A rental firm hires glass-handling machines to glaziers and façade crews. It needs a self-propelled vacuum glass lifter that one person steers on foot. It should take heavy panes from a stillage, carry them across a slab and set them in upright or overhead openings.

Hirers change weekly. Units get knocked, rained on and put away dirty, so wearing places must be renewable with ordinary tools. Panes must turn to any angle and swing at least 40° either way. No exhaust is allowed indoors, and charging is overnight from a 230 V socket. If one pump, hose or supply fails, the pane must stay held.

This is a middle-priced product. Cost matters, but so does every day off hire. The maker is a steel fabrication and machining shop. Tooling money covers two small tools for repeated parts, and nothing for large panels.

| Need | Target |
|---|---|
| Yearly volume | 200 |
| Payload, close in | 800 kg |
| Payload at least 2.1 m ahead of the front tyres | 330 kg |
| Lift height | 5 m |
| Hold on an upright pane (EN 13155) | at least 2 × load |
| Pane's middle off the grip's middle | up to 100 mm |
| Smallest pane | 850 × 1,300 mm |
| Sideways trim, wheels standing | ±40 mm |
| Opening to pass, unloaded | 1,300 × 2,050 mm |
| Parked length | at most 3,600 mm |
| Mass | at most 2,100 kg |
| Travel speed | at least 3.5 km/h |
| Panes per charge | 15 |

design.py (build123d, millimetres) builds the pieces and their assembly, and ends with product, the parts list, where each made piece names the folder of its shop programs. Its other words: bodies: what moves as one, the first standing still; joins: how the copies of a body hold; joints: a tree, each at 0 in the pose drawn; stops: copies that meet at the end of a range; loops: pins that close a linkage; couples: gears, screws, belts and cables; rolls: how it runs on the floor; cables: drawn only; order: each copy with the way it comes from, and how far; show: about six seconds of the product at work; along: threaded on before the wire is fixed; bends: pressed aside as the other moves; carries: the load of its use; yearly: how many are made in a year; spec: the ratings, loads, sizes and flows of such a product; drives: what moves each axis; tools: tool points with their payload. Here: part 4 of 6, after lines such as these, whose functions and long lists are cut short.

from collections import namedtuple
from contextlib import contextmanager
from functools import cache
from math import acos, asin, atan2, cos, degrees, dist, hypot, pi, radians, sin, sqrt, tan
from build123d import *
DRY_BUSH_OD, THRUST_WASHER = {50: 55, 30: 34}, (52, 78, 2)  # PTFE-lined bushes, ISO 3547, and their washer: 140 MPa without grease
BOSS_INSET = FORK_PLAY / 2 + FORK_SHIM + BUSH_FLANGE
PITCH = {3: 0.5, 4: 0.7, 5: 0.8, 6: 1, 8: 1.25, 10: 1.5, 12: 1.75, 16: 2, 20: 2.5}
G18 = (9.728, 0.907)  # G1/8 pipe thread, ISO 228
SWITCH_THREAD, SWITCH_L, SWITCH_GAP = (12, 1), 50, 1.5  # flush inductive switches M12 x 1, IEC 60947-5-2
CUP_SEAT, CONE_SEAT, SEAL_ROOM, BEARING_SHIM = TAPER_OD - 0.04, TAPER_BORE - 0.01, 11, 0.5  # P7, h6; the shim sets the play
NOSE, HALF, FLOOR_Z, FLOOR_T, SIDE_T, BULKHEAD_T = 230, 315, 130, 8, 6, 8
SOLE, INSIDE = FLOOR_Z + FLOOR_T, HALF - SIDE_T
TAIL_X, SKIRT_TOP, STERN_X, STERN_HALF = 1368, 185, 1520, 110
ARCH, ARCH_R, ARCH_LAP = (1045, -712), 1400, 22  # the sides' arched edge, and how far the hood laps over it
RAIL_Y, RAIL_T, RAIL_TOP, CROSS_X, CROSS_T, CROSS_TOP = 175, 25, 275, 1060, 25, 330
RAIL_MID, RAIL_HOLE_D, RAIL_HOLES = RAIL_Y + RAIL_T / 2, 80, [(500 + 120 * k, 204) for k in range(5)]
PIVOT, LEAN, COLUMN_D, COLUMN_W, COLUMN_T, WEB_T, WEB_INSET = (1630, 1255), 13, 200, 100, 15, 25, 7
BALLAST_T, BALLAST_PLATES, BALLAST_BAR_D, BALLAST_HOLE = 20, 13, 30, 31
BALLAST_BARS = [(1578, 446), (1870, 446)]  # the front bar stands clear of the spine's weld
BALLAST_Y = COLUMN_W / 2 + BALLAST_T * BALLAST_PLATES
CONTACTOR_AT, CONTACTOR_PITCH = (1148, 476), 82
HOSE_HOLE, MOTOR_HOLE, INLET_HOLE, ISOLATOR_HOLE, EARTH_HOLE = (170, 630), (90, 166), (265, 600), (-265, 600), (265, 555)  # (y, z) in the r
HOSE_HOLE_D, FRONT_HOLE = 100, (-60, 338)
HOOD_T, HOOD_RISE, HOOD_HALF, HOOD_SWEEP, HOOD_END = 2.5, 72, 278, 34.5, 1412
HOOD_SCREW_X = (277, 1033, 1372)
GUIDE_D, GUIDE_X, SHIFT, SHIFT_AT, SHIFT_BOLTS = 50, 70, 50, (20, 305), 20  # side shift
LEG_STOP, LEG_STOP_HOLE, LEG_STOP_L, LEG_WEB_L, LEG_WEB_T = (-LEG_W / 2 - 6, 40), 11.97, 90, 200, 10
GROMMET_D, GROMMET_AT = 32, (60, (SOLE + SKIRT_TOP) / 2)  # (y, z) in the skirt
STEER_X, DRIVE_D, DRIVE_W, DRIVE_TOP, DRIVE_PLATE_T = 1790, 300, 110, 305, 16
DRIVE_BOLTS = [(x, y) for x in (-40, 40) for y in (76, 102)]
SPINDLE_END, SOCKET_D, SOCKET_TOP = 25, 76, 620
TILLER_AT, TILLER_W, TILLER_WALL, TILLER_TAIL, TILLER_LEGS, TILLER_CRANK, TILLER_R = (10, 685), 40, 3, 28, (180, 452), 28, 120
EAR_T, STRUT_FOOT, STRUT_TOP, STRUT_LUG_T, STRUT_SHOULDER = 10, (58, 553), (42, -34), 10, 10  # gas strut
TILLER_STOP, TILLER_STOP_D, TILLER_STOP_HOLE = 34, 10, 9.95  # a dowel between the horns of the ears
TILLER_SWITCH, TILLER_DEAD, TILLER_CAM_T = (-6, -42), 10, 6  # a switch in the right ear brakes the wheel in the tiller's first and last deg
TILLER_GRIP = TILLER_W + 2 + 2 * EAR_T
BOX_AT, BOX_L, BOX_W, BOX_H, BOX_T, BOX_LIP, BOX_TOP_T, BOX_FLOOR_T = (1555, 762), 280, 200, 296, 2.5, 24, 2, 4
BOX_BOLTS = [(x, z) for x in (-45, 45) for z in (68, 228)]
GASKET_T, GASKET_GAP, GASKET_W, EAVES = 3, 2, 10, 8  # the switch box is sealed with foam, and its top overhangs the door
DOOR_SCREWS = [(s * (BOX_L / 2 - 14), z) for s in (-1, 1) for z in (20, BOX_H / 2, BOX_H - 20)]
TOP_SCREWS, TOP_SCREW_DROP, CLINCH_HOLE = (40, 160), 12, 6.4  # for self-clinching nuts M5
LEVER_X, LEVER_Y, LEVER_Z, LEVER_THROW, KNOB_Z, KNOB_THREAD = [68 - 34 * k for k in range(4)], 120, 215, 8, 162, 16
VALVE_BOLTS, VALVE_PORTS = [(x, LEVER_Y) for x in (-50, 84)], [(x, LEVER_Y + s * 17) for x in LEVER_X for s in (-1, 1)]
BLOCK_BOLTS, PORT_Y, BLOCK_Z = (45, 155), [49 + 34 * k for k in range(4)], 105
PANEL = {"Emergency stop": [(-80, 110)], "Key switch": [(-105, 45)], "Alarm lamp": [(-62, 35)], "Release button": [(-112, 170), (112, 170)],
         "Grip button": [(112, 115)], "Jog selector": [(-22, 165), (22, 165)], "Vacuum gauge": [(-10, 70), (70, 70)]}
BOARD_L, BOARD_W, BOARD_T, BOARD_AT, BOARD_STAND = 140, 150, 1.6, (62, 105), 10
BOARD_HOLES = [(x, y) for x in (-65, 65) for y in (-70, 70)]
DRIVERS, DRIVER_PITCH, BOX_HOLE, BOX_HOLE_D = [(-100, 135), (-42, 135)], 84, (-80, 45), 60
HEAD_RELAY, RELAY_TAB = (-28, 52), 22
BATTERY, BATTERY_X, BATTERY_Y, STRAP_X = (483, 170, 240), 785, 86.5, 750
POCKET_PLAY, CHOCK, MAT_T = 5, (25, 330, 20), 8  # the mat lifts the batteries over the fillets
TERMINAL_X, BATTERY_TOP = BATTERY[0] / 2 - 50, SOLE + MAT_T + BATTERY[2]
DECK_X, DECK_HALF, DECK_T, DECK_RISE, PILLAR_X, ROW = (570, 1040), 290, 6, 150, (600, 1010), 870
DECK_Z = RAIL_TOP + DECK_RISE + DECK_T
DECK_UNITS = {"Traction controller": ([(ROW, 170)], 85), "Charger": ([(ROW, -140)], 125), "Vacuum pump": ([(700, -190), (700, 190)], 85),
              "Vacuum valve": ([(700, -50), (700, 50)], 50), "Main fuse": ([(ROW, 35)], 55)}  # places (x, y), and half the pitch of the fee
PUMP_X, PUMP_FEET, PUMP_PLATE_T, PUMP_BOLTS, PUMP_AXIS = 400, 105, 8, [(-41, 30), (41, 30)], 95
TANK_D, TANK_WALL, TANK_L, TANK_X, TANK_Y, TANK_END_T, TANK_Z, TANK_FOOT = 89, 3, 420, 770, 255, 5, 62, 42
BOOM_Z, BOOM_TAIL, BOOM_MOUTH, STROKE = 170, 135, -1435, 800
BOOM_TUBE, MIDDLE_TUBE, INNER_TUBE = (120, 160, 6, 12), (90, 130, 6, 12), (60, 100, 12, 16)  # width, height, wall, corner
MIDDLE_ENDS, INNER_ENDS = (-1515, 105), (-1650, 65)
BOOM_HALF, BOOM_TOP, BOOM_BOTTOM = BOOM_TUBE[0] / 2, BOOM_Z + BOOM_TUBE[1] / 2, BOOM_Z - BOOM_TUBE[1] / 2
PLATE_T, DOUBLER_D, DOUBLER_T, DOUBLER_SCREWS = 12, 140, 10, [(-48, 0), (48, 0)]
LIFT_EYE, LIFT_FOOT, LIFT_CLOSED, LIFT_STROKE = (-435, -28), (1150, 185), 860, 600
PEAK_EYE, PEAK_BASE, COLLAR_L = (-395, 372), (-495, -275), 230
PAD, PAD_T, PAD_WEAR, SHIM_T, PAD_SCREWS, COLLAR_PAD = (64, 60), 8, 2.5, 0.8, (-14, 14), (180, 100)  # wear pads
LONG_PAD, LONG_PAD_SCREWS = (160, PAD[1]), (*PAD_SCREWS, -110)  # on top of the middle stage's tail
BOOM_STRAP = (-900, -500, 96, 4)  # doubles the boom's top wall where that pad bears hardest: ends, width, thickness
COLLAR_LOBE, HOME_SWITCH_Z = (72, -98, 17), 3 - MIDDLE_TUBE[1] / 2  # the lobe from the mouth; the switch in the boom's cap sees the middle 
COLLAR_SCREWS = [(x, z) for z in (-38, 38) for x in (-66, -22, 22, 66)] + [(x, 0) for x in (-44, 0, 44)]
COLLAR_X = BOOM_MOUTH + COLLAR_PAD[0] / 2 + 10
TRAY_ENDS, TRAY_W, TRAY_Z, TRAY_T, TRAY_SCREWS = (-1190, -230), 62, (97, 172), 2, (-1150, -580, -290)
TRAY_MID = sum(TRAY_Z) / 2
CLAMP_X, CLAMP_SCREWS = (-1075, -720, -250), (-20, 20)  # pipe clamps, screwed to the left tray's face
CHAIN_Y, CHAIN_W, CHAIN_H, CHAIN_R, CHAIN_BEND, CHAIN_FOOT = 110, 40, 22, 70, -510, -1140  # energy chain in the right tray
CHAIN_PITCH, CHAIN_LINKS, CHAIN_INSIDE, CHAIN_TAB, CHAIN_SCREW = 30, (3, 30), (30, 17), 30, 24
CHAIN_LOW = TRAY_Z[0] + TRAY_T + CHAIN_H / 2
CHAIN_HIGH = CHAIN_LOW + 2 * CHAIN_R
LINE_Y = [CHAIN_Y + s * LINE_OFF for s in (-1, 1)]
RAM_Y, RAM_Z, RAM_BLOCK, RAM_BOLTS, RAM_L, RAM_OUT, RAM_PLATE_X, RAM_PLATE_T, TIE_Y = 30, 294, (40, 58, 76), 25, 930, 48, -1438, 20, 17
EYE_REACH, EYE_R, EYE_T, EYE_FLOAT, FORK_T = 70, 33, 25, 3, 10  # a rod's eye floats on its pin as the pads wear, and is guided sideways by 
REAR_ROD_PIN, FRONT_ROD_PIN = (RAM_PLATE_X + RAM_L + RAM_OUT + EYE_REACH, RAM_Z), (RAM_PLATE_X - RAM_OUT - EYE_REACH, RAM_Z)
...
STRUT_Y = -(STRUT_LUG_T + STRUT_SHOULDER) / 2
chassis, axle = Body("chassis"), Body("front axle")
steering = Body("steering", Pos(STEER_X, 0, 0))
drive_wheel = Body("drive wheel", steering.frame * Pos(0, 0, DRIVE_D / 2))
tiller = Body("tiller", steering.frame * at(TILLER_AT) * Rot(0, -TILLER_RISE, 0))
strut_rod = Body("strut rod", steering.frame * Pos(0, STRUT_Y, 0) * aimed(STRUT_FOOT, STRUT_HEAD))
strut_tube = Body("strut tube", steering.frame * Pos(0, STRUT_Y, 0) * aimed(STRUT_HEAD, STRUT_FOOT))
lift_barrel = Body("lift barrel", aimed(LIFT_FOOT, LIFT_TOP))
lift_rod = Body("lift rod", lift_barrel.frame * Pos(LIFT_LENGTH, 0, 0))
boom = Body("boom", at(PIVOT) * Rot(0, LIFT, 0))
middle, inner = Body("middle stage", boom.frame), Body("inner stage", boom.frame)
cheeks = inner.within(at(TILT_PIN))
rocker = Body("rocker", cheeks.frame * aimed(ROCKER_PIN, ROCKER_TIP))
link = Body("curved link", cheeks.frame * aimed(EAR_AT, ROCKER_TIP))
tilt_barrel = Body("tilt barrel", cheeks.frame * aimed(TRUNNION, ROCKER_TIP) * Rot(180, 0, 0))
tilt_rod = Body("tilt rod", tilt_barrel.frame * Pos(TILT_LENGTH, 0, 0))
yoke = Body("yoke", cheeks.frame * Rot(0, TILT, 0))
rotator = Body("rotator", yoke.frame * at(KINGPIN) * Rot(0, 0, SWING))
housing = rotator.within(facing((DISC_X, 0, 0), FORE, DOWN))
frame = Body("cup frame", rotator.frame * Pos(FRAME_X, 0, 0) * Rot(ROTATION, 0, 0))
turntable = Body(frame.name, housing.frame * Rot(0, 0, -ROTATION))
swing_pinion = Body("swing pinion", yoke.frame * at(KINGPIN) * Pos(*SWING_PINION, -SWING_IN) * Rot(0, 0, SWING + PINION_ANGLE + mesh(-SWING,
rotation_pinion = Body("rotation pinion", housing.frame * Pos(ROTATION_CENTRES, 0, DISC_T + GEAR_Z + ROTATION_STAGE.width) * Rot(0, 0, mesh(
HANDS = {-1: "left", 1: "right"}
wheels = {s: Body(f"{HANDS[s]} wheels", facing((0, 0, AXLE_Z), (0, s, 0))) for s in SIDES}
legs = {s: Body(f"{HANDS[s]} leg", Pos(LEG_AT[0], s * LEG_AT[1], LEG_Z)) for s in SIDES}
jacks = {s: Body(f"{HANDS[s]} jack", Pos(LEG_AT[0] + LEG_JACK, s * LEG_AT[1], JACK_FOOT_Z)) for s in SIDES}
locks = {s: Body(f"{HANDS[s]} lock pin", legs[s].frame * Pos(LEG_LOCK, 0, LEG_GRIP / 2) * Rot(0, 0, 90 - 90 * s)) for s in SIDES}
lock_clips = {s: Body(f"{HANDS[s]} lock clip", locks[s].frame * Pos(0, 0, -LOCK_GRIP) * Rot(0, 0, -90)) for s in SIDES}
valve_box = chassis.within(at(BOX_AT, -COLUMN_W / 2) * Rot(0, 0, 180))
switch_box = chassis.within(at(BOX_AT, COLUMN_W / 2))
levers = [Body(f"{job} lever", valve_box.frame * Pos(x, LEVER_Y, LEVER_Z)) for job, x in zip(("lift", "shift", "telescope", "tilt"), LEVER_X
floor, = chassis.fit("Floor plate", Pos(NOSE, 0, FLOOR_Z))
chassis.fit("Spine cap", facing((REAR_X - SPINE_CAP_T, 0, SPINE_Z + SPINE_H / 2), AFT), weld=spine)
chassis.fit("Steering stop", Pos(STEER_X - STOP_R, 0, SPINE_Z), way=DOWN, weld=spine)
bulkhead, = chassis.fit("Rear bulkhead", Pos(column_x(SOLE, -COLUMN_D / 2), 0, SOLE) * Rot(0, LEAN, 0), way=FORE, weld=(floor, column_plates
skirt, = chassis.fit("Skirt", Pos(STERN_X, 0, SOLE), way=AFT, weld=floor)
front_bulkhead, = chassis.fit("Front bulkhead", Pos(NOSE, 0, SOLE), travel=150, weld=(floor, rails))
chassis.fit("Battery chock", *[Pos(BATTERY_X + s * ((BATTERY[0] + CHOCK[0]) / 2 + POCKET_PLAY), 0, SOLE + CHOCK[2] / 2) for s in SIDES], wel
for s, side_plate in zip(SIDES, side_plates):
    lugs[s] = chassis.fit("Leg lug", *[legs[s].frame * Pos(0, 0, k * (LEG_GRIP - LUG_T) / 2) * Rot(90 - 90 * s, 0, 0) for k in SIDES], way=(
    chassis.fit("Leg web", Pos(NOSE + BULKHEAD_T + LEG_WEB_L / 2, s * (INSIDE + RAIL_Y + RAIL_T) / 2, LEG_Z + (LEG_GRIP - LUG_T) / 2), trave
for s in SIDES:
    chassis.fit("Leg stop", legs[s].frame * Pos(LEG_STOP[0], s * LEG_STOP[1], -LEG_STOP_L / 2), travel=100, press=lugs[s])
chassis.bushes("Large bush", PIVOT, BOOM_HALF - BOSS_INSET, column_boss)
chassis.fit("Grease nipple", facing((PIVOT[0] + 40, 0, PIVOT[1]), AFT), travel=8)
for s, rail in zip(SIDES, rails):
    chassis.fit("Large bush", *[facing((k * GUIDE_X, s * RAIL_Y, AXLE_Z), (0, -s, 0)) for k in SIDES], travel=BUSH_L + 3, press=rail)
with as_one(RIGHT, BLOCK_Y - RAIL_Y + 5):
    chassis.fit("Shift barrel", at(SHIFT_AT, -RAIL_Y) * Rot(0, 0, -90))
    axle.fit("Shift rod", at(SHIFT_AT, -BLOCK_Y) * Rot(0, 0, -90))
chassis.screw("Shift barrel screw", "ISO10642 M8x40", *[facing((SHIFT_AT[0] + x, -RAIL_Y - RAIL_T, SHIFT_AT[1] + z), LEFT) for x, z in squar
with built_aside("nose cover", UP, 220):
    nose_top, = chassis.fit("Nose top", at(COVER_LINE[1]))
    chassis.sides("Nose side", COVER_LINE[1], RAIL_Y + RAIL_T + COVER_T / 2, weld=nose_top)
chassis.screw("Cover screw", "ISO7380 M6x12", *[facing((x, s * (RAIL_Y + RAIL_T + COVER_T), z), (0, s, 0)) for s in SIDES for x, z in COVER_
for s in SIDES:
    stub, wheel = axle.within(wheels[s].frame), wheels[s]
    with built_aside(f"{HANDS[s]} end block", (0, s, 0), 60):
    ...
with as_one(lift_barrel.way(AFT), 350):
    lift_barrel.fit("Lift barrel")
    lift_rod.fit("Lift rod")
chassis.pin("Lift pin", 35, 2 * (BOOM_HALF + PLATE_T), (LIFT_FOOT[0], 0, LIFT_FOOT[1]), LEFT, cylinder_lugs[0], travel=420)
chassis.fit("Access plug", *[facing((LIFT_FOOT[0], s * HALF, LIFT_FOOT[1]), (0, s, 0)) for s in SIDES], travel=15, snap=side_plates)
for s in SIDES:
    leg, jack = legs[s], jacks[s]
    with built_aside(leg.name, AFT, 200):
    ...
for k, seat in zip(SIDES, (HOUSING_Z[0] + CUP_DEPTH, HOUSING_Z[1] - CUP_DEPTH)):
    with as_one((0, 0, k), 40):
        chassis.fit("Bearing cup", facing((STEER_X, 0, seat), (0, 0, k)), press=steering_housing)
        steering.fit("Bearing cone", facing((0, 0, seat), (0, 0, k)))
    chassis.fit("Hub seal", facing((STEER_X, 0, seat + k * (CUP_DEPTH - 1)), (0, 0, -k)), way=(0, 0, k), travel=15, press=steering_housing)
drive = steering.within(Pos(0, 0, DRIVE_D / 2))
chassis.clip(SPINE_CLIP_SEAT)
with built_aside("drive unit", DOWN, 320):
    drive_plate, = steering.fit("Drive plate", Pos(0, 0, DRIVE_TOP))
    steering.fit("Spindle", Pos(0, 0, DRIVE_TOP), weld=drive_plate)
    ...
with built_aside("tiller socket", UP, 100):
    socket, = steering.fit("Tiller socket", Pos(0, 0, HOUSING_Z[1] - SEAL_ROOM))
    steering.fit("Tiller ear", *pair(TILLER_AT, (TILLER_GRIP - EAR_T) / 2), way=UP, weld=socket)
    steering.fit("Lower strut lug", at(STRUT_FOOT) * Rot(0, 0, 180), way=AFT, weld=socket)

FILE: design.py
steering.fit("Bearing shim", Pos(0, 0, SOCKET_TOP - BEARING_SHIM), travel=10)
steering.cap(20, Pos(0, 0, SOCKET_TOP))
tiller_head = tiller.within(at(TILLER_END) * Rot(0, 90 - TILLER_CRANK, 0))
with built_aside("tiller", tiller.way(AFT), 90):
    tube, = tiller.fit("Tiller")
    tiller.fit("Tiller stop", facing((TILLER_STOP, 30, 0), LEFT), press=tube)
    tiller.fit("Upper strut lug", at(STRUT_TOP) * Rot(0, -90, 0), way=DOWN, weld=tube)
    tiller.fit("Tiller cam", Pos(0, TILLER_GRIP / 2 - EAR_T - SWITCH_GAP - TILLER_CAM_T / 2, 0), way=DOWN, weld=tube)
    with as_one(tiller_head.way(UP), 60):
        for part in ("Tiller head", "Tiller fascia", "Belly switch", "Throttle"):
            tiller_head.fit(part)
    tiller_head.screw("Tiller screw", "ISO7380 M8x20", facing((0, -TILLER_W / 2, -25), LEFT))
steering.pin("Tiller pin", 20, TILLER_GRIP, (TILLER_AT[0], 0, TILLER_AT[1]), LEFT)
TILLER_EYE = (TILLER_AT[0] + TILLER_SWITCH[0], TILLER_GRIP / 2 - EAR_T, TILLER_AT[1] + TILLER_SWITCH[1])
steering.switch(TILLER_EYE, RIGHT, EAR_T)
with as_one(LEFT, 40):
    strut_tube.fit("Strut tube")
    strut_rod.fit("Strut rod")
for body, (x, z) in ((steering, STRUT_FOOT), (tiller, STRUT_TOP)):
    body.fit("Strut screw", facing((x, STRUT_Y - STRUT_SHOULDER / 2, z), LEFT), travel=24)

# ---- Under the hood
for s in SIDES:
    tank = chassis.within(Pos(TANK_X, s * TANK_Y, SOLE))
    ends = [tank.within(Rot(0, 0, angle) * Pos(TANK_L / 2, 0, 0)) for angle in (0, 180)]
    with built_aside(f"{HANDS[s]} tank", UP, 600):
        shell, = tank.fit("Tank shell", facing((0, 0, TANK_Z), AFT))
        for end in ends:
            end.fit("Tank end", way=AFT, weld=shell)
    for end in ends:
        end.screw("Tank screw", "ISO4762 M8x12", Pos(TANK_FOOT - 11, 0, TANK_END_T))
        end.fit("Tank fitting", facing((TANK_END_T, 0, TANK_Z + 20), AFT), travel=8)
    chassis.fit("Contactor", facing((CONTACTOR_AT[0], s * INSIDE, CONTACTOR_AT[1]), (0, -s, 0)), way=UP, travel=300)
    chassis.screw("Contactor screw", "ISO7380 M8x16", *[facing((CONTACTOR_AT[0] + k * CONTACTOR_PITCH / 2, s * HALF, CONTACTOR_AT[1]), (0, s, 0)) for k in SIDES])
mat, = chassis.fit("Battery mat", Pos(BATTERY_X, 0, SOLE), travel=600, glue=floor)
batteries = chassis.fit("Battery", *[Pos(BATTERY_X, s * BATTERY_Y, SOLE + MAT_T) for s in SIDES], travel=600, rests=mat)

chassis.fit("Battery strap", Pos(STRAP_X, 0, BATTERY_TOP), travel=350)
chassis.screw("Strap screw", "ISO4762 M8x140", *[Pos(STRAP_X, s * RAIL_MID, BATTERY_TOP + 6) for s in SIDES])
pump = chassis.within(Pos(PUMP_X, 0, RAIL_TOP))
with built_aside("power unit", UP, 400):
    pump.fit("Pump plate")
    pump.fit("Power unit", Pos(0, 0, PUMP_PLATE_T))
    pump.screw("Power unit screw", "ISO4762 M10x25", *[facing((x, y, 0), DOWN) for x, y in PUMP_BOLTS])
pump.screw("Plate screw", "ISO4762 M8x20", *[Pos(a * PUMP_FEET, b * RAIL_MID, PUMP_PLATE_T) for a in SIDES for b in SIDES])
chassis.fit("Deck pillar", *[Pos(x, s * RAIL_MID, RAIL_TOP) for x in PILLAR_X for s in SIDES], travel=20)
chassis.fit("Deck", Pos(DECK_X[0], 0, DECK_Z), travel=300)
chassis.screw("Plate screw", "ISO4762 M8x20", *[Pos(x, s * RAIL_MID, DECK_Z) for x in PILLAR_X for s in SIDES])
for unit, (spots, _) in DECK_UNITS.items():
    chassis.fit(unit, *[Pos(x, y, DECK_Z) for x, y in spots], travel=300)
    chassis.screw("Unit screw", "ISO4762 M6x10", *[Pos(x + a, y + b, DECK_Z + 4) for x, y in spots for a, b in feet(unit)])
chassis.fit("Terminal boot", *[Pos(BATTERY_X + k * TERMINAL_X, s * BATTERY_Y, BATTERY_TOP) * Rot(0, 0, 45 * s * (k - 1)) for s in SIDES for k in SIDES], press=batteries)
chassis.fit("Grommet", facing((STERN_X, *GROMMET_AT), AFT), travel=15, snap=skirt)
on_bulkhead = lambda y, z: chassis.within(Pos(column_x(z, -COLUMN_D / 2), y, z) * Rot(0, 90 + LEAN, 0))
inward = facing((0, 0, -BULKHEAD_T), DOWN)
chassis.fit("Hose grommet", facing((NOSE + BULKHEAD_T, *FRONT_HOLE), AFT), travel=15, snap=front_bulkhead)
for s in SIDES:
    on_bulkhead(s * HOSE_HOLE[0], HOSE_HOLE[1]).fit("Hose grommet", travel=15, snap=bulkhead)
on_bulkhead(*MOTOR_HOLE).fit("Bulkhead grommet", travel=15, snap=bulkhead)
earth, isolator, inlet = on_bulkhead(*EARTH_HOLE), on_bulkhead(*ISOLATOR_HOLE), on_bulkhead(*INLET_HOLE)
earth.screw("Earth screw", "ISO4762 M6x8", inward)
isolator.fit("Battery isolator", Pos(0, 0, -BULKHEAD_T), way=DOWN, travel=45)
isolator.fit("Panel nut", travel=45)
inlet.fit("Charging inlet", travel=50)
inlet.fit("Panel nut", inward, travel=45)

# ---- Ballast and boxes
chassis.fit("Ballast bar", *[facing((x, 0, z), LEFT) for x, z in BALLAST_BARS], travel=360)
for k in range(BALLAST_PLATES):
    chassis.sides("Ballast plate", BALLAST_BARS[0], COLUMN_W / 2 + (k + 0.5) * BALLAST_T, travel=(BALLAST_PLATES - k) * BALLAST_T + 40)
chassis.cap(50, *[facing((x, s * BALLAST_Y, z), (0, s, 0)) for s in SIDES for x, z in BALLAST_BARS])
for box, kind in ((valve_box, "Valve"), (switch_box, "Switch")):
    with built_aside(f"{kind.lower()} box", box.way(RIGHT), 100):
        shell, = box.fit(f"{kind} box")
        box.fit("Clinch nut", *[facing((x, BOX_W - BOX_T, z), LEFT) for x, z in DOOR_SCREWS],
                *[facing((s * (BOX_L / 2 - BOX_T), y, BOX_H - TOP_SCREW_DROP), (-s, 0, 0)) for s in SIDES for y in TOP_SCREWS], travel=5, press=shell)
        box_floor_plate, = box.fit(f"{kind} box floor", way=DOWN, travel=20, weld=shell)
        box.fit("Box grommet" if box is valve_box else "Entry plate", facing((*BOX_HOLE, 0), DOWN), travel=15, snap=box_floor_plate)
    box.screw("Box screw", "ISO4762 M8x12", *[facing((x, BOX_T, z), RIGHT) for x, z in BOX_BOLTS])
    if box is valve_box:
        with as_one(UP, 320):
            box.fit("Valve bank", Pos(0, 0, BOX_FLOOR_T))
            for lever in levers:
                lever.fit("Valve lever")
        box.screw("Plate screw", "ISO4762 M8x20", *[facing((x, y, 0), DOWN) for x, y in VALVE_BOLTS])
        box.fit("Holding block", Pos(-BOX_L / 2, 0, BLOCK_Z), way=FORE)
        box.screw("Block screw", "ISO4762 M6x60", *[facing((-BOX_L / 2 - 48, y, BLOCK_Z), FORE) for y in BLOCK_BOLTS])
        box.fit("Block nut", *[facing((BOX_T - BOX_L / 2, y, BLOCK_Z), AFT) for y in BLOCK_BOLTS], travel=15)
        box.fit("Hose fitting", *[facing((-BOX_L / 2 - 24, y, BLOCK_Z + s * 35), (0, 0, s)) for s in SIDES for y in PORT_Y], travel=14)
    else:
        board = box.within(Pos(*BOARD_AT, BOX_FLOOR_T))
        board.fit("Board spacer", *[Pos(x, y, 0) for x, y in BOARD_HOLES], travel=300)
        board.fit("Relay board", Pos(0, 0, BOARD_STAND), travel=300)
        board.screw("Board screw", "ISO4762 M3x6", *[Pos(x, y, BOARD_STAND + BOARD_T) for x, y in BOARD_HOLES])
        box.fit("Motor driver", *[Pos(x, y, BOX_FLOOR_T) for x, y in DRIVERS], travel=300)
        box.fit("Head relay", Pos(*HEAD_RELAY, BOX_FLOOR_T), travel=300)
        box.screw("Driver screw", "ISO4762 M4x8", *[Pos(x, y + s * DRIVER_PITCH / 2, BOX_FLOOR_T + 3) for x, y in DRIVERS for s in SIDES], Pos(HEAD_RELAY[0], HEAD_RELAY[1] - RELAY_TAB, BOX_FLOOR_T + 3))
    top = box.within(Pos(0, 0, BOX_H + GASKET_GAP))
    if box is valve_box:
        box.fit("Box door", Pos(0, BOX_W, 0), way=RIGHT)
        box.screw("Panel screw", "ISO7380 M5x8", *[facing((x, BOX_W + BOX_TOP_T, z), RIGHT) for x, z in DOOR_SCREWS])
        top.fit("Valve box top", travel=120)
        for lever in levers:
            lever.fit("Lever knob", Pos(0, 0, KNOB_Z), travel=25)
    else:
        with built_aside("switch box door", box.way(RIGHT), 40):
            door, = box.fit("Box door", Pos(0, BOX_W + GASKET_GAP, 0))
            box.fit("Door gasket", Pos(0, BOX_W + GASKET_GAP, 0), way=LEFT, travel=10, glue=door)
        box.screw("Door screw", "ISO7380 M5x10", *[facing((x, BOX_W + GASKET_GAP + BOX_TOP_T, z), RIGHT) for x, z in DOOR_SCREWS])
        with built_aside("switch panel", UP, 70):
            panel, = top.fit("Switch box top")
            top.fit("Top gasket", way=DOWN, travel=30, glue=panel)
            for device, spots in PANEL.items():
                top.fit(device, *[Pos(x, y, BOX_TOP_T) for x, y in spots], travel=50)
                top.fit("Panel nut", *[facing((x, y, 0), DOWN) for x, y in spots], travel=50)
    box.screw("Panel screw", "ISO7380 M5x8", *[facing((s * (BOX_L / 2 + BOX_TOP_T), y, BOX_H - TOP_SCREW_DROP), (s, 0, 0)) for s in SIDES for y in TOP_SCREWS])


# ---- Boom: the stages are nested on a bench; the mouth pads ride in on the stage and are then screwed from outside
def tail_pads(body, section, x, long_top=False):
    for k, face in enumerate(round_tube(section, x)):
        seat = body.within(Pos(0, 0, BOOM_Z) * face.location)
        shim, wear_pad, screws = ("Long shim", "Long pad", LONG_PAD_SCREWS) if long_top and k == 0 else ("Pad shim", "Tail pad", PAD_SCREWS)
        seat.fit(shim, Pos(0, 0, SHIM_T), travel=20)
        seat.fit(wear_pad, Pos(0, 0, SHIM_T + PAD_T), travel=20)
        seat.screw("Tail pad screw", "ISO10642 M6x12", *[Pos(u, 0, SHIM_T + PAD_T - PAD_WEAR) for u in screws])


def mouth_seats(body, section, x):
    return [body.within(Pos(0, 0, BOOM_Z) * face.location) for face in round_tube(section, x, -section[2])]


def mouth_pads(seats, pad_name, shim_name, spots):
    for seat in seats:
        wear_pad, = seat.fit(pad_name, Pos(0, 0, -SHIM_T), travel=20)
        seat.fit("Pad insert", *[Pos(x, y, -SHIM_T) for x, y in spots], travel=10, press=wear_pad)
        seat.fit(shim_name, travel=20)


def mouth_screws(seat, spots, collared):
    name, size = ("Collar screw", 25) if collared else ("Mouth pad screw", 12)
    seat.screw(name, f"ISO7380 M6x{size}", *[Pos(x, y, BOOM_TUBE[2] + PLATE_T * collared) for x, y in spots])


def rod_eye(seat, rod_name):
    """The rod is turned to screw it home, with high-strength thread-locker."""
    stud, = seat.screw("Rod stud", "ROD M16x50", facing((25 - EYE_REACH, 0, 0), AFT))
    JOINS.append([stud, rod_name, "glue"])
    seat.fit("Rod eye", way=AFT, travel=30, glue=stud)


along_boom, two_screws = boom.way(FORE), [(x, 0) for x in PAD_SCREWS]
HOME_EYE = (MIDDLE_ENDS[1] + SWITCH_GAP, 0, BOOM_Z + HOME_SWITCH_Z)
middle_mouth, boom_mouth, boom_collar = mouth_seats(middle, MIDDLE_TUBE, MIDDLE_PADS), mouth_seats(boom, BOOM_TUBE, BOOM_PADS)[::2], mouth_seats(boom, BOOM_TUBE, COLLAR_X)[1::2]
with built_aside("boom", boom.way(UP), 260):
    boom_tube, = boom.fit("Boom tube", Pos(0, 0, BOOM_Z))
    boom.fit("Boom cap", facing((BOOM_TAIL, 0, BOOM_Z), AFT), weld=boom_tube)
    boom_sides = boom.sides("Boom side plate", (0, 0), BOOM_HALF + PLATE_T / 2, weld=boom_tube)
    doublers = boom.sides("Pivot doubler", (0, 0), BOOM_HALF + PLATE_T + DOUBLER_T / 2)
    boom.screw("Doubler screw", "ISO7380 M8x20", *[facing((x, s * (BOOM_HALF + PLATE_T + DOUBLER_T), z), (0, s, 0)) for s in SIDES for x, z in DOUBLER_SCREWS])
    peaks = boom.sides("Peak lug", PEAK_EYE, BOOM_HALF + PLATE_T / 2, weld=boom_tube)
    boom.fit("Boom strap", Pos(sum(BOOM_STRAP[:2]) / 2, 0, BOOM_TOP), weld=boom_tube)
    boom.fit("Rear fork", Pos(REAR_FORK_X, 0, RAM_Z), weld=(boom_tube, peaks[0]))
    collar_sides = boom.sides("Collar side", (COLLAR_X, BOOM_Z), BOOM_HALF + PLATE_T / 2, weld=boom_tube)
    boom.fit("Boom collar foot", Pos(BOOM_PADS, 0, BOOM_BOTTOM), way=DOWN, weld=(boom_tube, collar_sides))
    boom.sides("Tray pad", (TRAY_SCREWS[0], TRAY_MID), BOOM_HALF + PLATE_T / 2, weld=boom_tube)
    with built_aside("middle stage", along_boom, 1600):
        middle_tube, = middle.fit("Middle tube", Pos(0, 0, BOOM_Z))
        ram_plate, = middle.fit("Ram plate", Pos(RAM_PLATE_X, 0, RAM_Z), travel=140, weld=middle_tube)
        middle.fit("Middle collar foot", Pos(MIDDLE_PADS, 0, BOOM_Z - MIDDLE_TUBE[1] / 2), way=DOWN, weld=(middle_tube, ram_plate))
        tail_pads(middle, MIDDLE_TUBE, MIDDLE_TAIL_PADS, long_top=True)
        with built_aside("inner stage", along_boom, 1640):
            inner_tube, = inner.fit("Inner tube", Pos(0, 0, BOOM_Z))
            packers = inner.sides("Packer", (INNER_ENDS[0] + 10 + PACKER[0] / 2, BOOM_Z), (CHEEK_Y + INNER_TUBE[0] / 2) / 2, weld=inner_tube)
            front_fork, = inner.fit("Front fork", Pos(FRONT_FORK_X, 0, RAM_Z), weld=inner_tube)
            cheek_plates = cheeks.sides("Cheek", (0, 0), CHEEK_Y + PLATE_T / 2, weld=(packers, front_fork))
            tail_pads(inner, INNER_TUBE, INNER_TAIL_PADS)
            mouth_pads(middle_mouth, "Mouth pad", "Pad shim", two_screws)
        for k, seat in enumerate(middle_mouth):
            mouth_screws(seat, two_screws, k == 2)
        mouth_pads(boom_mouth, "Mouth pad", "Pad shim", two_screws)
        mouth_pads(boom_collar, "Collar pad", "Collar shim", COLLAR_SCREWS)
    for k, seat in enumerate(boom_mouth):
        mouth_screws(seat, two_screws, k == 1)
    for seat in boom_collar:
        mouth_screws(seat, COLLAR_SCREWS, True)
    with built_aside("rear telescope cylinder", boom.way(UP), 130):
        with as_one(boom.way(UP), 100):
            middle.fit("Telescope barrel", Pos(RAM_PLATE_X, -RAM_Y, RAM_Z))
            boom.fit("Telescope rod", Pos(RAM_PLATE_X + RAM_L + RAM_OUT, -RAM_Y, RAM_Z))
        rod_eye(boom.within(at(REAR_ROD_PIN, -RAM_Y)), "Telescope rod-1")
    with as_one(boom.way(UP), 100, path=[[(RAM_OUT + 3) * v for v in boom.way(AFT)], [200 * v for v in boom.way(UP)]]):
        middle.fit("Telescope barrel", Pos(RAM_PLATE_X + RAM_L, RAM_Y, RAM_Z) * Rot(0, 0, 180))
        inner.fit("Telescope rod", Pos(RAM_PLATE_X - RAM_OUT, RAM_Y, RAM_Z) * Rot(0, 0, 180))
    middle.screw("Ram screw", "ISO4762 M10x40", *[facing((RAM_PLATE_X - RAM_PLATE_T, y, RAM_Z + z), FORE) for y, z in RAM_SCREWS])
    rod_eye(inner.within(at(FRONT_ROD_PIN, RAM_Y) * Rot(0, 0, 180)), "Telescope rod-2")
    boom.pin("Lift pin", 35, 2 * (BOOM_HALF + PLATE_T), (REAR_ROD_PIN[0], 0, RAM_Z), LEFT, peaks[0])
    inner.pin("Tilt pin", 35, 2 * (CHEEK_Y + PLATE_T), (FRONT_ROD_PIN[0], 0, RAM_Z), RIGHT, cheek_plates[1])
    tie = middle.within(Pos(RAM_PLATE_X + RAM_L - RAM_BLOCK[0] / 2, 0, RAM_Z + RAM_TOP))
    tie.fit("Ram tie")
    tie.screw("Plate screw", "ISO4762 M8x20", *[Pos(0, s * (RAM_Y + TIE_Y), TIE_T) for s in SIDES])
    sequence = tie.within(Pos(SEQUENCE_X, 0, TIE_T))
    sequence.fit("Sequence valve")
    sequence.screw("Sequence screw", "ISO4762 M6x55", *[Pos(x, 0, SEQUENCE_BLOCK[2]) for x in SEQUENCE_BOLTS])
    boom.switch(HOME_EYE, AFT, BOOM_TAIL + BOOM_TUBE[2] - HOME_EYE[0])
    for s in SIDES:
        boom.fit(f"Tray {HANDS[s]}", Pos(TRAY_ENDS[0], s * (BOOM_HALF + PLATE_T), TRAY_MID), way=(0, s, 0))
        boom.screw("Cover screw", "ISO7380 M6x12", *[facing((x, s * (BOOM_HALF + PLATE_T + TRAY_T), TRAY_MID), (0, s, 0)) for x in TRAY_SCREWS])
    tray_face = BOOM_HALF + PLATE_T + TRAY_W
    boom.fit("Pipe clamp", *[facing((x, TRAY_T - tray_face, TRAY_MID), RIGHT, FORE if x == CLAMP_X[-1] else AFT) for x in CLAMP_X], way=UP, travel=90)
    boom.screw("Cover screw", "ISO7380 M6x12", *[facing((x, -tray_face, TRAY_MID + z), LEFT) for x in CLAMP_X for z in CLAMP_SCREWS])
    middle.clip(facing((RAM_PLATE_X - RAM_PLATE_T / 2, -RAM_PLATE_HALF, HOSE_CLIP_Z), LEFT, DOWN))
    middle.fit("Line fitting", *[facing((x, y, CHAIN_HIGH), way) for x, way in ((RAM_PLATE_X, AFT), (RAM_PLATE_X - RAM_PLATE_T, FORE)) for y in LINE_Y], travel=8)
    boom.fit("Chain foot", Pos(CHAIN_FOOT, CHAIN_Y, CHAIN_LOW), travel=90)
    boom.screw("Cover screw", "ISO7380 M6x12", *[Pos(CHAIN_FOOT + 10, y, CHAIN_LOW - CHAIN_INSIDE[1] / 2) for y in LINE_Y])
    boom.fit("Block nut", *[facing((CHAIN_FOOT + 10, y, TRAY_Z[0]), DOWN) for y in LINE_Y], travel=15)
    middle.fit("Chain run", Pos(RAM_PLATE_X, CHAIN_Y, CHAIN_HIGH), way=AFT, travel=30)
    middle.screw("Chain screw", "ISO4762 M6x16", *[facing((RAM_PLATE_X + 4, y, CHAIN_HIGH - CHAIN_SCREW), AFT) for y in LINE_Y])
chassis.shims("Large shim", PIVOT, BOOM_HALF, AFT)
boom.pin("Pivot pin", 50, 2 * (BOOM_HALF + PLATE_T + DOUBLER_T), (0, 0, 0), LEFT, doublers[0])
boom.pin("Lift pin", 35, 2 * (BOOM_HALF + PLATE_T), (LIFT_EYE[0], 0, LIFT_EYE[1]), RIGHT, boom_sides[1])


# ---- Tilt linkage and yoke
def bossed(body, plate, nipple):
    tube, = body.fit("Pivot boss", facing((0, CHEEK_Y - BOSS_INSET, 0), LEFT, nipple))
    plates = body.sides(plate, (0, 0), YOKE_Y + YOKE_T / 2, travel=30, weld=tube)
    body.fit("Grease nipple", facing([31 * v for v in nipple], nipple), travel=8)
    return tube, plates


with built_aside("tilt linkage", boom.way(UP), 260):
    rocker_boss, rocker_plates = bossed(rocker, "Rocker plate", FORE)
    rocker.bushes("Medium bush", (0, 0), CHEEK_Y - BOSS_INSET, rocker_boss)
    with built_aside("curved links", rocker.way(AFT), 120):
        link_spacer, = link.fit("Link spacer", Pos(LINK_L / 2, 0, LINK_BOW))
        for s, plate in zip(SIDES, link.sides("Curved link", (0, 0), LINK_Y + LINK_T / 2, weld=link_spacer)):
            link.fit("Link bush", *[facing((x, s * LINK_Y, 0), (0, s, 0)) for x in (0, LINK_L)], travel=20, press=plate)
    with as_one(tilt_barrel.way(FORE), 100):
        tilt_barrel.fit("Tilt barrel")
        tilt_rod.fit("Tilt rod")
    rocker.pin("Link pin", 30, 2 * YOKE_OUT, (ROCKER_L, 0, 0), RIGHT, rocker_plates[1])
for s in SIDES:
    seat = cheeks.within(facing((TRUNNION[0], s * (CHEEK_Y + PLATE_T), TRUNNION[1]), (0, s, 0)))
    seat.fit("Trunnion pin", travel=45)
    seat.screw("Plate screw", "ISO4762 M8x20", *[Pos(x, y, 8) for x, y in ring_of(2 * TRUNNION_BOLTS, 4, 45)])
cheeks.shims("Medium shim", ROCKER_PIN, CHEEK_Y, DOWN)
cheeks.pin("Tilt pin", 35, 2 * (CHEEK_Y + PLATE_T), (ROCKER_PIN[0], 0, ROCKER_PIN[1]), RIGHT, cheek_plates[1])
with built_aside("yoke", yoke.way(FORE), 200):
    yoke_boss, yoke_plates = bossed(yoke, "Yoke plate", DOWN)
    jaws = yoke.fit("Lower jaw", Pos(KINGPIN[0], 0, JAW_BOTTOM), way=RIGHT, travel=200, weld=yoke_plates)
    jaws += yoke.fit("Upper jaw", Pos(KINGPIN[0], 0, JAW_TOP - JAW_T), way=RIGHT, travel=200, weld=yoke_plates)
    pinion_seat = yoke.within(Pos(KINGPIN[0] + SWING_PINION[0], SWING_PINION[1], JAW_BOTTOM + JAW_T) * Rot(0, 0, PINION_ANGLE))
    pinion_seat.fit("Pinion guard", way=AFT, travel=130, weld=jaws)
    pinion_seat.fit("Medium bush", travel=150, press=jaws[0])
    yoke.bushes("Medium bush", (0, 0), CHEEK_Y - BOSS_INSET, yoke_boss)
cheeks.shims("Medium shim", (0, 0), CHEEK_Y, DOWN)
cheeks.pin("Tilt pin", 35, 2 * (CHEEK_Y + PLATE_T), (0, 0, 0), RIGHT, cheek_plates[1])
yoke.pin("Link pin", 30, 2 * YOKE_OUT, (EAR[0], 0, EAR[1]), RIGHT, yoke_plates[1])


# ---- Rotator and swing
def gear_motor(seat, motor, shaft, job, stage, shoulder):
    with built_aside(f"{job.lower()} drive", seat.way(UP), 150):
        shaft.fit(f"{job} pinion")
        shaft.fit(f"{job} key", Pos(stage.shaft / 2 - key_depth(stage)[0], 0, shoulder + 6 + stage.key[2] / 2), way=AFT, travel=12)
        with as_one(seat.way(UP), 150):
            seat.fit(f"{job} reducer")
            seat.fit(f"{job} worm box")
            motor.fit(f"{job} motor")
            shaft.fit(f"{job} shaft", Pos(0, 0, shoulder))
        shaft.cap(stage.cap, Pos(0, 0, shoulder + hollow_length(stage)))
    half, size, length = stage.screws
    seat.screw(f"{job} drive screw", f"ISO4762 M{size}x{length}", *[Pos(x, y, stage.flange[1]) for x, y in square_of(half)])


SLEW_Z = DISC_T + RING_T
kingpin = yoke.within(at(KINGPIN))
swing_seat = kingpin.within(Pos(*SWING_PINION, JAW_GAP / 2 + JAW_T) * Rot(0, 0, SWING_MOTOR_ANGLE))
rotation_seat = housing.within(Pos(ROTATION_CENTRES, 0, 0) * Rot(180, 0, 0))
swing_motor = swing_seat.within(Pos(SWING_MOTOR_OFF, 0, SWING_STAGE.box[2]))
rotation_motor = rotation_seat.within(facing((ROTATION_STAGE.box[1], 0, (ROTATION_STAGE.drum[1] + ROTATION_STAGE.box[2]) / 2), AFT))
junction = kingpin.within(facing((*JUNCTION_AT, -JAW_GAP / 2 - JAW_T), DOWN))
with built_aside("rotator", rotator.way(FORE), 260):
    disc, = housing.fit("Rotator disc")
    housing.fit("Rotator ring", Pos(0, 0, DISC_T), weld=disc)
    swing_plates = rotator.fit("Lower swing plate", Pos(0, 0, -SWING_OUT), way=AFT, weld=disc)
    swing_plates += rotator.fit("Upper swing plate", Pos(0, 0, SWING_IN), way=AFT, weld=disc)
    for s, plate in zip(SIDES, swing_plates):
        rotator.fit("Stop block", Pos(STOP_BLOCK_X, 0, s * (SWING_OUT + STOP_BLOCK[2] / 2)), way=(0, 0, s), travel=30, weld=plate)
        rotator.fit("Kingpin bush", facing((0, 0, s * SWING_IN), (0, 0, s)), travel=SWING_PLATE_T + 3, press=plate)
        rotator.fit("Thrust washer", facing((0, 0, s * SWING_OUT), (0, 0, s)), travel=10, glue=plate)  # bonded by its steel back
    sector, = rotator.fit("Swing sector", Pos(0, 0, -SWING_IN) * Rot(0, 0, PINION_ANGLE), way=(*polar(1, PINION_ANGLE), 0), travel=200)
    rotator.fit("Sector dowel", *[Pos(x, y, -SWING_OUT) for x, y in on_sector(SECTOR_DOWELS, PINION_ANGLE)], way=DOWN, travel=45, press=swing_plates[0])
    rotator.screw("Sector screw", "ISO4762 M12x70", *[Pos(x, y, SWING_STAGE.width - SWING_IN) for x, y in on_sector(SECTOR_SCREWS, PINION_ANGLE)])
    with built_aside("slewing ring", housing.way(UP), 80):
        with as_one(housing.way(UP), 40):
            housing.fit("Slewing outer ring", Pos(0, 0, SLEW_Z))
            turntable.fit("Slewing inner ring", Pos(0, 0, SLEW_Z))
        turntable.fit("Rotator hub", Pos(0, 0, SLEW_Z + SLEW[2]))
        turntable.fit("Rotator gear", Pos(0, 0, DISC_T + GEAR_Z), way=DOWN, travel=20)
        turntable.screw("Gear screw", "ISO4762 M10x30", *[facing((x, y, DISC_T + GEAR_Z + ROTATION_STAGE.width - GEAR_WEB), DOWN) for x, y in ring_of(GEAR_CIRCLE, GEAR_BOLTS)])
    housing.screw("Ring screw", "ISO4762 M10x40", *[Pos(x, y, SLEW_Z + SLEW[2] - SLEW_SINK[1]) for x, y in OUTER_BOLTS])
    gear_motor(rotation_seat, rotation_motor, rotation_pinion, "Rotation", ROTATION_STAGE, ROTATION_SHOULDERS[0])
for s in SIDES:
    rotator.fit("Large shim", facing((0, 0, s * (SWING_OUT + THRUST_WASHER[2])), (0, 0, s)), way=LEFT, travel=160)
kingpin.pin("Kingpin", 50, JAW_GAP + 2 * JAW_T, (0, 0, 0), UP, jaws[1])
gear_motor(swing_seat, swing_motor, swing_pinion, "Swing", SWING_STAGE, SWING_SHOULDERS[0])
for s in SIDES:
    kingpin.switch((*horn(s, *LIMIT_SWITCH), SWING_OUT + SWITCH_GAP), UP, JAW_GAP / 2 + JAW_T - SWING_OUT - SWITCH_GAP)
junction.fit("Junction box", travel=40)
junction.screw("Junction screw", "ISO4762 M6x16", *[Pos(x, 0, 4) for x in JUNCTION_LUGS])

# ---- Cup frame and cups
with built_aside("cup frame", frame.way(FORE), 60):
    centre_plate, = turntable.fit("Centre plate", Pos(0, 0, UNION_FACE - CENTRE_PLATE[2]))
    frame_rails = frame.fit("Frame rail", *[facing((0, 0, s * RAIL_Z), RIGHT) for s in SIDES], way=FORE, weld=centre_plate)
    for y in (-RUNG_Y, -INNER_Y, INNER_Y, RUNG_Y):
        frame.fit("Rung", Pos(0, y, 0), way=FORE, weld=frame_rails)
    for s, rail in zip(SIDES, frame_rails):
        frame.fit("Cup arm", *[facing((0, k * INNER_Y, s * (RAIL_Z + BAR / 2)), (0, 0, s)) for k in SIDES], weld=rail)
turntable.screw("Frame screw", "ISO4762 M10x45", *[Pos(x, y, UNION_FACE) for x, y in INNER_BOLTS])
with built_aside("union", housing.way(UP), 160):
    with as_one(housing.way(UP), 40):
        turntable.fit("Union body")
        housing.fit("Union spindle")
    housing.fit("Line fitting", *[facing((0, y, -UNION_TAIL[1]), DOWN) for y in UNION_PORTS], travel=8)
turntable.screw("Union screw", "ISO4762 M6x16", *[Pos(x, y, UNION_FACE + 8) for x, y in ring_of(80, 2)])
for s in SIDES:
    for k in SIDES:
        with built_aside(f"{HANDS[s]} {'upper' if k > 0 else 'lower'} slider", frame.way((0, s, 0)), SLIDER_L + 10):
            sleeve, = frame.fit("Sleeve", Pos(0, s * OUTER_Y, k * RAIL_Z))
            slider, = frame.fit("Slider", facing((0, s * (OUTER_Y - SLEEVE / 2), k * RAIL_Z), (0, -s, 0)), weld=sleeve)
            frame.fit("Sleeve shim", *[facing((a * (SLEEVE / 2 - BAR_WALL), s * OUTER_Y, k * RAIL_Z), (a, 0, 0), UP) for a in SIDES], way=UP, travel=SLEEVE_L + 5, glue=sleeve)
            frame.fit("Slider shim", *[facing((a * (SLIDER / 2 + FRAME_SHIM), s * (OUTER_Y - SLEEVE / 2), k * RAIL_Z), (a, 0, 0), (0, -s, 0)) for a in SIDES], travel=10, glue=slider)
    frame.fit("Crossbar", Pos(0, s * OUTER_Y, 0), travel=730)
    for name, y, side in (("Rail bolt", SLIDER_BOLT, BAR), ("Sleeve bolt", OUTER_Y, SLEEVE)):  # the nuts seat on the shoulders, and can't dent the tubes
        frame.fit(name, *[facing((side / 2, s * y, k * RAIL_Z), AFT) for k in SIDES], travel=side + 20)
        frame.fit("Lock nut", *[facing((-side / 2, s * y, k * RAIL_Z), FORE) for k in SIDES], travel=20)
cups = [frame.within(facing((-CUP_LIP, y, s * CUP_Z), AFT, UP if y > 0 else DOWN)) for y in (-OUTER_Y, -INNER_Y, INNER_Y, OUTER_Y) for s in SIDES]
for k, cup in enumerate(cups):
    with built_aside(f"cup {k + 1}", cup.way(DOWN), 110):
        plate, = cup.fit("Cup plate", Pos(0, 0, PAD_H))
        pad_name, = cup.fit("Cup pad", Pos(0, 0, PAD_H), way=DOWN, travel=30, overmould=plate)
        cup.fit("Cup valve", Pos(0, CUP_PORT, PAD_H + BOSS_H), travel=12)
        cup.fit("Stem washer", *[Pos(s * CUP_STEMS, 0, PAD_H + BOSS_H) for s in SIDES], travel=20, glue=plate)  # so that they stay on their bosses while the cup goes on
        cup.fit("Cup spring", *[Pos(s * CUP_STEMS, 0, PAD_H + BOSS_H) for s in SIDES], travel=20)
    cup.fit("Cup stem", *[Pos(s * CUP_STEMS, 0, CUP_LIP + BAR / 2) for s in SIDES], travel=120)
    cup.fit("Cup cover", way=DOWN, travel=90, snap=pad_name)  # a dust cover held by an elastic hem, and pulled off before work
    frame.fit("Tube plug", facing((0, (-OUTER_Y, -INNER_Y, INNER_Y, OUTER_Y)[k // 2], SIDES[k % 2] * BAR_L / 2), (0, 0, SIDES[k % 2])), travel=20,
              press=("Crossbar-1", f"Cup arm-{1 + 2 * (k % 2)}", f"Cup arm-{2 + 2 * (k % 2)}", "Crossbar-2")[k // 2])

# ---- The hood goes on last, and comes off the finished machine
with built_aside("hood", UP, 90, path=[[0, 0, 90], [-420, 0, 0], [0, -1100, 0]]):
    hood_top, = chassis.fit("Hood top", Pos(ARCH[0], 0, ARCH[1] + ARCH_R + HOOD_RISE))
    shoulders = [chassis.fit(f"Hood shoulder {HANDS[s]}", Pos(ARCH[0], s * SHOULDER_AT[0], ARCH[1] + SHOULDER_AT[1]), way=(0, s, 0), weld=hood_top)[0] for s in SIDES]
    chassis.sides("Hood strip", (ARCH[0], ARCH[1] + ARCH_R), HALF + HOOD_T / 2, weld=shoulders)
    chassis.fit("Hood lip", at(ARCH) * Rot(0, -HOOD_SWEEP, 0) * Pos(0, 0, ARCH_R + HOOD_RISE), way=FORE, weld=(hood_top, shoulders))
chassis.screw("Hood screw", "ISO7380 M6x10", *[facing((x, s * (HALF + HOOD_T), on_arch(x, ARCH_R + ARCH_LAP / 2)[1]), (0, s, 0)) for s in SIDES for x in HOOD_SCREW_X])


def made(material, finish, *names):
    return {name: {"folder": name.lower().replace(" ", "_"), "material": material, "finish": finish} for name in names}


def bought(what, material, finish, grams, threads=(), **more):
    return {"bought": what, "material": material, "finish": finish, "grams": grams, **({"threads": list(threads)} if threads else {}), **more}


def thread(d, start, way, length, male=False, pitch=None):
    return {"male": male, "d": d, "pitch": pitch or PITCH[d], "from": list(start), "to": [a + length * b for a, b in zip(start, way)]}


def hinge(name, on, moves, axis=RIGHT, span=None, spot=(0, 0, 0), **more):
    return {"name": name, "type": "hinge", "on": on.name, "moves": moves.name, "at": moves.point(*spot), "axis": moves.way(axis), **({"range": list(span)} if span else {}), **more}


def slide(name, on, moves, axis, span, spot=(0, 0, 0), **more):
    return {**hinge(name, on, moves, axis, span, spot, **more), "type": "slide"}


def loop(first, second, *spot):
    return {"between": [first.name, second.name], "at": first.point(*spot), "axis": list(RIGHT)}


def from_pose(span, pose):
    return [round(end - pose, 2) for end in span]


S355, S235, CRMO = "structural steel S355", "mild steel S235", "alloy steel 42CrMo4"
YELLOW, BLACK, ZINC = "#eaa21c paint", "#1b1c1f paint", "zinc steel"
DRIVE_UNIT = "drive wheel unit 300 x 110, 24 V 1.5 kW AC motor with speed sensor, gearbox 1:30, spring brake"
WHEEL, TILLER_HEAD = "solid tyre wheel 4.00-8 on a six-hole steel rim, 900 kg", "tiller head 24 V with throttle, horn, speed buttons and belly switch"
TAPER, SLEWING = "taper roller bearing 32008, 40 x 68 x 19", "bolted crossed roller bearing RU228, 160 x 295 x 35, sealed, static 173 kN"
LIFT_RAM = "hydraulic cylinder 90/50 x 600, bushed eyes for 35 mm pins, 210 bar, with load-holding valve, manual lowering valve and two-point pressure switch"
TELESCOPE_RAM, SHIFT_RAM = "hydraulic cylinder 50/30 x 800, block ends with hose-burst valves, 210 bar", "hydraulic cylinder 40/25 x 100, head flange, 210 bar"
TILT_RAM = "hydraulic cylinder 90/40 x 280, head trunnion, eye for a 30 mm pin, 210 bar, with load-holding valve"
GEAR_MOTORS = {"Swing": ("45 mm hollow shaft, 1:2160, 1.3 rpm, 800 N m", 9300, 2300, 1400), "Rotation": ("35 mm hollow shaft, 1:550, 5.1 rpm, 210 N m", 3800, 1200, 600)}
GEAR_MOTOR, CHAIN = "self-locking worm and cycloidal gear motor 24 V 250 W, ", "energy chain 17 x 30 inside, radius 70: "
STRUT, UNION = "gas spring with eyes 6/15, stroke 40, 400 N", "two-passage rotary union for vacuum, two inlets G1/8, 2 x 4 outlets for 6 mm"
VALVE_BANK = "four-spool hydraulic valve bank, 20 l/min, with spring-centred levers and a switch for each way of each spool"
PANEL_THREAD, G18_STUD = [thread(22, (0, 0, 0), DOWN, 16, True, 1.5)], [thread(G18[0], (0, 0, 0), DOWN, 6, True, G18[1])]

PIECES = {
    **made(S355, YELLOW, "Floor plate", "Side plate", "Rail", "Front bulkhead", "Cross plate", "Rear bulkhead", "Cylinder lug", "Column plate", "Column web", "Column boss",
           "Spine", "Spine cap", "Steering housing", "Steering stop", "Battery chock", "Leg lug", "Leg web", "End block", "Axle beam", "Leg", "Leg sleeve", "Lock sleeve", "Jack nut", "Leg cap",
           "Boom tube", "Boom cap", "Boom side plate", "Pivot doubler", "Peak lug", "Boom strap", "Rear fork", "Collar side", "Boom collar foot", "Tray pad",
           "Pivot boss", "Rocker plate", "Link spacer", "Yoke plate", "Lower jaw", "Upper jaw", "Lower swing plate", "Upper swing plate", "Stop block", "Rotator disc", "Rotator ring",
           "Centre plate", "Frame rail", "Rung", "Cup arm", "Crossbar", "Sleeve", "Slider"),
    **made(CRMO, YELLOW, "Stub axle"),
    **made(CRMO, BLACK, "Spindle"),
    **made(S355, BLACK, "Middle tube", "Inner tube", "Ram plate", "Middle collar foot", "Ram tie", "Packer", "Front fork", "Rod eye", "Cheek",
           "Drive plate", "Tiller socket", "Tiller ear", "Lower strut lug", "Upper strut lug", "Tiller cam"),
    **made(S355, "#55595e paint", "Hub", "Hub flange"),
    **made(S235, YELLOW, "Skirt", "Pinion guard"),
    **made(S235, BLACK, "Hood top", "Hood shoulder left", "Hood shoulder right", "Hood strip", "Hood lip", "Nose top", "Nose side", "Ballast plate", "Tiller",
           "Valve box", "Switch box", "Valve box floor", "Switch box floor", "Box door", "Deck", "Battery strap", "Pump plate", "Tank shell", "Tank end"),
    **made("stainless steel 304", "stainless steel", "Valve box top", "Switch box top"),
    **made("galvanised steel DX51D", "zinc steel", "Tray left", "Tray right", "Pad shim", "Long shim", "Collar shim", "Sleeve shim", "Slider shim"),
    **made("wear steel 450 HB", YELLOW, "Curved link"),
    **made(CRMO, ZINC, "Pivot pin", "Lift pin", "Tilt pin", "Leg pin", "Tiller pin"),
    **made(CRMO, "chrome", "Kingpin", "Link pin"),
    **made(CRMO, "blackened steel", "Trunnion pin", "Swing pinion", "Swing sector", "Rotation pinion", "Rotator gear"),
    **made("steel C45", ZINC, "Large cap", "Medium cap", "Small cap", "Axle cap", "Ballast bar", "Jack foot", "Jack knob"),
    **made("steel C45", YELLOW, "Rotator hub"),
    **made("hardened shaft steel", "chrome", "Guide bar"),
    **made("phosphor bronze", "bronze", "Large bush", "Medium bush"),
    **made("acetal (POM)", "white plastic", "Mouth pad", "Tail pad", "Long pad", "Collar pad"),
    **made("rubber EPDM", "black rubber", "Battery mat"),
    **made("foam", "black rubber", "Top gasket", "Door gasket"),
    **made("aluminium A356", "aluminium", "Cup plate"),
    **made("silicone", "#e8e6e0 plastic", "Cup pad"),
    **made("spring steel", ZINC, "Cup spring"),
    **made("FR4", "green plastic", "Relay board"),
    **{name: {"bought": standard, **({} if name == "Collar screw" else {"finish": ZINC})} for name, standard in SCREWS.items()},
    "Lock nut": {"bought": "ISO7040 M10"},
    "Block nut": {"bought": "ISO7040 M6"},
    "Clinch nut": {"bought": "CLINCH M5"},
    "Pad insert": {"bought": "INSERT M6x6"},
    "Stem washer": {"bought": "ISO7089 M12"},
    "Switch nut": {"bought": "ISO4035 M12x1"},
    "Leg stop": {"bought": f"ISO2338 12x{LEG_STOP_L}"},
    "Sector dowel": {"bought": f"ISO2338 {DOWEL_D}x{2 * SWING_PLATE_T}"},
    "Tiller stop": {"bought": "ISO2338 10x60"},
    "Pin keeper": bought("slotted spring pin ISO 8752 5 x 14, heavy duty, 17.5 kN", "spring steel", ZINC, 1.3),
    "Lock pin": bought("clevis pin 16 x 110 with cross hole, ring and lanyard, stainless, 121 kN double shear", "stainless steel 304", "stainless steel", 195),
    "Lock clip": bought("R-clip of 4 mm wire on a 16 mm pin, DIN 11024", "spring steel", ZINC, 18, flexible=True),
    "Large shim": bought("shim ring 50 x 62 x 1, DIN 988", "steel", "steel", 8),
    "Medium shim": bought("shim ring 35 x 45 x 1, DIN 988", "steel", "steel", 5),
    "Kingpin bush": bought("wrapped composite bush 50 x 55 x 20, PTFE-lined", "steel", "steel", 60),
    "Link bush": bought("wrapped composite bush 30 x 34 x 15, PTFE-lined", "steel", "steel", 22),
    "Thrust washer": bought("composite thrust washer 52 x 78 x 2, PTFE-lined", "steel", "steel", 39),
    "Cup stem": bought("socket shoulder bolt, shoulder 16 x 90, thread M12, grade 12.9", "steel", ZINC, 190, [thread(STEM_THREAD[0], (0, 0, -STEM_L), DOWN, STEM_THREAD[1], True)]),
    "Strut screw": bought("shoulder screw 8 x 10, M6, ISO 7379", "steel", ZINC, 11, [thread(6, (0, 0, -STRUT_SHOULDER), DOWN, 11, True)]),
    **{name: bought(f"shoulder screw 12 x {length}, M10, ISO 7379", "steel", ZINC, 20 + length, [thread(10, (0, 0, -length), DOWN, 16, True)]) for name, length in (("Rail bolt", BAR), ("Sleeve bolt", SLEEVE))},
    "Bearing shim": bought("shim ring 10 x 16 x 0.5, DIN 988", "steel", "steel", 0.5),
    "Grease nipple": bought("grease nipple M6, DIN 71412 A", "steel", ZINC, 2, [thread(6, (0, 0, 0), DOWN, 5.5, True)]),
    "Deck pillar": bought("hexagon standoff M8 x 150, male and female", "steel", ZINC, 290, [thread(8, (0, 0, 0), DOWN, 14, True), thread(8, (0, 0, DECK_RISE), DOWN, 20)]),
    "Board spacer": bought("hexagon standoff M3 x 10, male and female", "brass", "brass", 2, [thread(3, (0, 0, 0), DOWN, 5, True), thread(3, (0, 0, BOARD_STAND), DOWN, 7)]),
    "Spindle key": bought("parallel key 8 x 7 x 40, DIN 6885 A", "steel", "steel", 17),
    "Swing key": bought("parallel key 14 x 9 x 100, DIN 6885 A", "steel", "steel", 96),
    "Rotation key": bought("parallel key 10 x 8 x 63, DIN 6885 A", "steel", "steel", 38),
    "Bearing cup": bought(TAPER, "bearing steel 100Cr6", "ground steel", 89),
    "Bearing cone": bought(TAPER, "bearing steel 100Cr6", "ground steel", 181),
    "Hub seal": bought("shaft seal 52 x 68 x 8", "rubber NBR", "black rubber", 18),
    "Tube plug": bought("tube plug for 60 x 60 tube, wall 3 to 4", "LDPE", "black plastic", 16),
    "Grommet": bought("rubber grommet 25 x 32 for a 6 mm wall", "rubber EPDM", "black rubber", 7),
    "Bulkhead grommet": bought("rubber grommet 25 x 32 for an 8 mm wall", "rubber EPDM", "black rubber", 8),
    "Hose grommet": bought("rubber grommet 92 x 100 for an 8 mm wall", "rubber NBR", "black rubber", 24),
    "Box grommet": bought("rubber grommet 52 x 60 for a 4 mm wall", "rubber NBR", "black rubber", 11),
    "Entry plate": bought("round membrane cable entry for a 60 mm hole, ten cables, IP65", "rubber EPDM", "black rubber", 20),
    "Access plug": bought("hole plug 52 for a 6 mm wall", "LDPE", "#eaa21c plastic", 9),
    "Terminal boot": bought("battery terminal boot for M8 posts", "rubber EPDM", "black rubber", 8),
    "Cable clip": bought("rubber-lined loop clamp for a 25 mm bundle, long foot, M6", "steel", ZINC, 18),
    "Pipe clamp": bought("stacking twin pipe clamp for four 12 mm lines, DIN 3015-3", "PP", "black plastic", 60, [thread(6, (0, z, 0), UP, 13) for z in CLAMP_SCREWS]),
    "Chain foot": bought(CHAIN + "fixed end and its first links", "PA6-GF30", "black plastic", 50),
    "Chain run": bought(CHAIN + "moving end and its upper run", "PA6-GF30", "black plastic", 330),
    "Front tyre": bought(WHEEL, "rubber NR", "#2c2c2c rubber", 8500),
    "Front rim": bought(WHEEL, "steel", "#4d5258 paint", 4500),
    "Drive gear case": bought(DRIVE_UNIT, "cast iron", BLACK, 19000, [thread(10, (x, y, DRIVE_TOP - DRIVE_D / 2), DOWN, 25) for x, y in DRIVE_BOLTS]),
    "Drive motor": bought(DRIVE_UNIT, "steel", BLACK, 11000),
    "Drive brake": bought(DRIVE_UNIT, "aluminium", "aluminium", 1500),
    "Drive rim": bought(DRIVE_UNIT, "cast iron", "#45484c paint", 9000),
    "Drive tyre": bought(DRIVE_UNIT, "rubber NR", "black rubber", 3300),
    "Tiller head": bought(TILLER_HEAD, "PA6-GF30", "black plastic", 1400, [thread(8, (0, TILLER_WALL - TILLER_W / 2, -25), RIGHT, 20)]),
    "Tiller fascia": bought(TILLER_HEAD, "ABS", "grey plastic", 90),
    "Belly switch": bought(TILLER_HEAD, "ABS", "#a3202a plastic", 80),
    "Throttle": bought(TILLER_HEAD, "ABS", "#e8b23a plastic", 60),
    "Strut tube": bought(STRUT, "steel", BLACK, 45),
    "Strut rod": bought(STRUT, "steel", "chrome", 20),
    "Lift barrel": bought(LIFT_RAM, "steel", "#3a3b3d paint", 19000),
    "Lift rod": bought(LIFT_RAM, "steel, hard chromed", "chrome", 16000),
    "Telescope barrel": bought(TELESCOPE_RAM, "steel", "#6d7074 paint", 6500, [thread(10, (x, 0, s * RAM_BOLTS), (way, 0, 0), 26) for x, way in ((0, 1), (RAM_L, -1)) for s in SIDES]
                               + [thread(8, (x, s * TIE_Y, RAM_TOP), DOWN, 14) for x in (RAM_BLOCK[0] / 2, RAM_L - RAM_BLOCK[0] / 2) for s in SIDES]),
    "Telescope rod": bought(TELESCOPE_RAM, "steel, hard chromed", "chrome", 5900, [thread(16, (0, 0, 0), FORE, 36)]),
    "Tilt barrel": bought(TILT_RAM, "steel", "#6d7074 paint", 13500),
    "Tilt rod": bought(TILT_RAM, "steel, hard chromed", "chrome", 6800),
    "Shift barrel": bought(SHIFT_RAM, "steel", BLACK, 2000, [thread(8, (0, y, z), FORE, 20) for y, z in square_of(SHIFT_BOLTS)]),
    "Shift rod": bought(SHIFT_RAM, "steel, hard chromed", "chrome", 900, [thread(10, (0, 0, 0), FORE, 28)]),
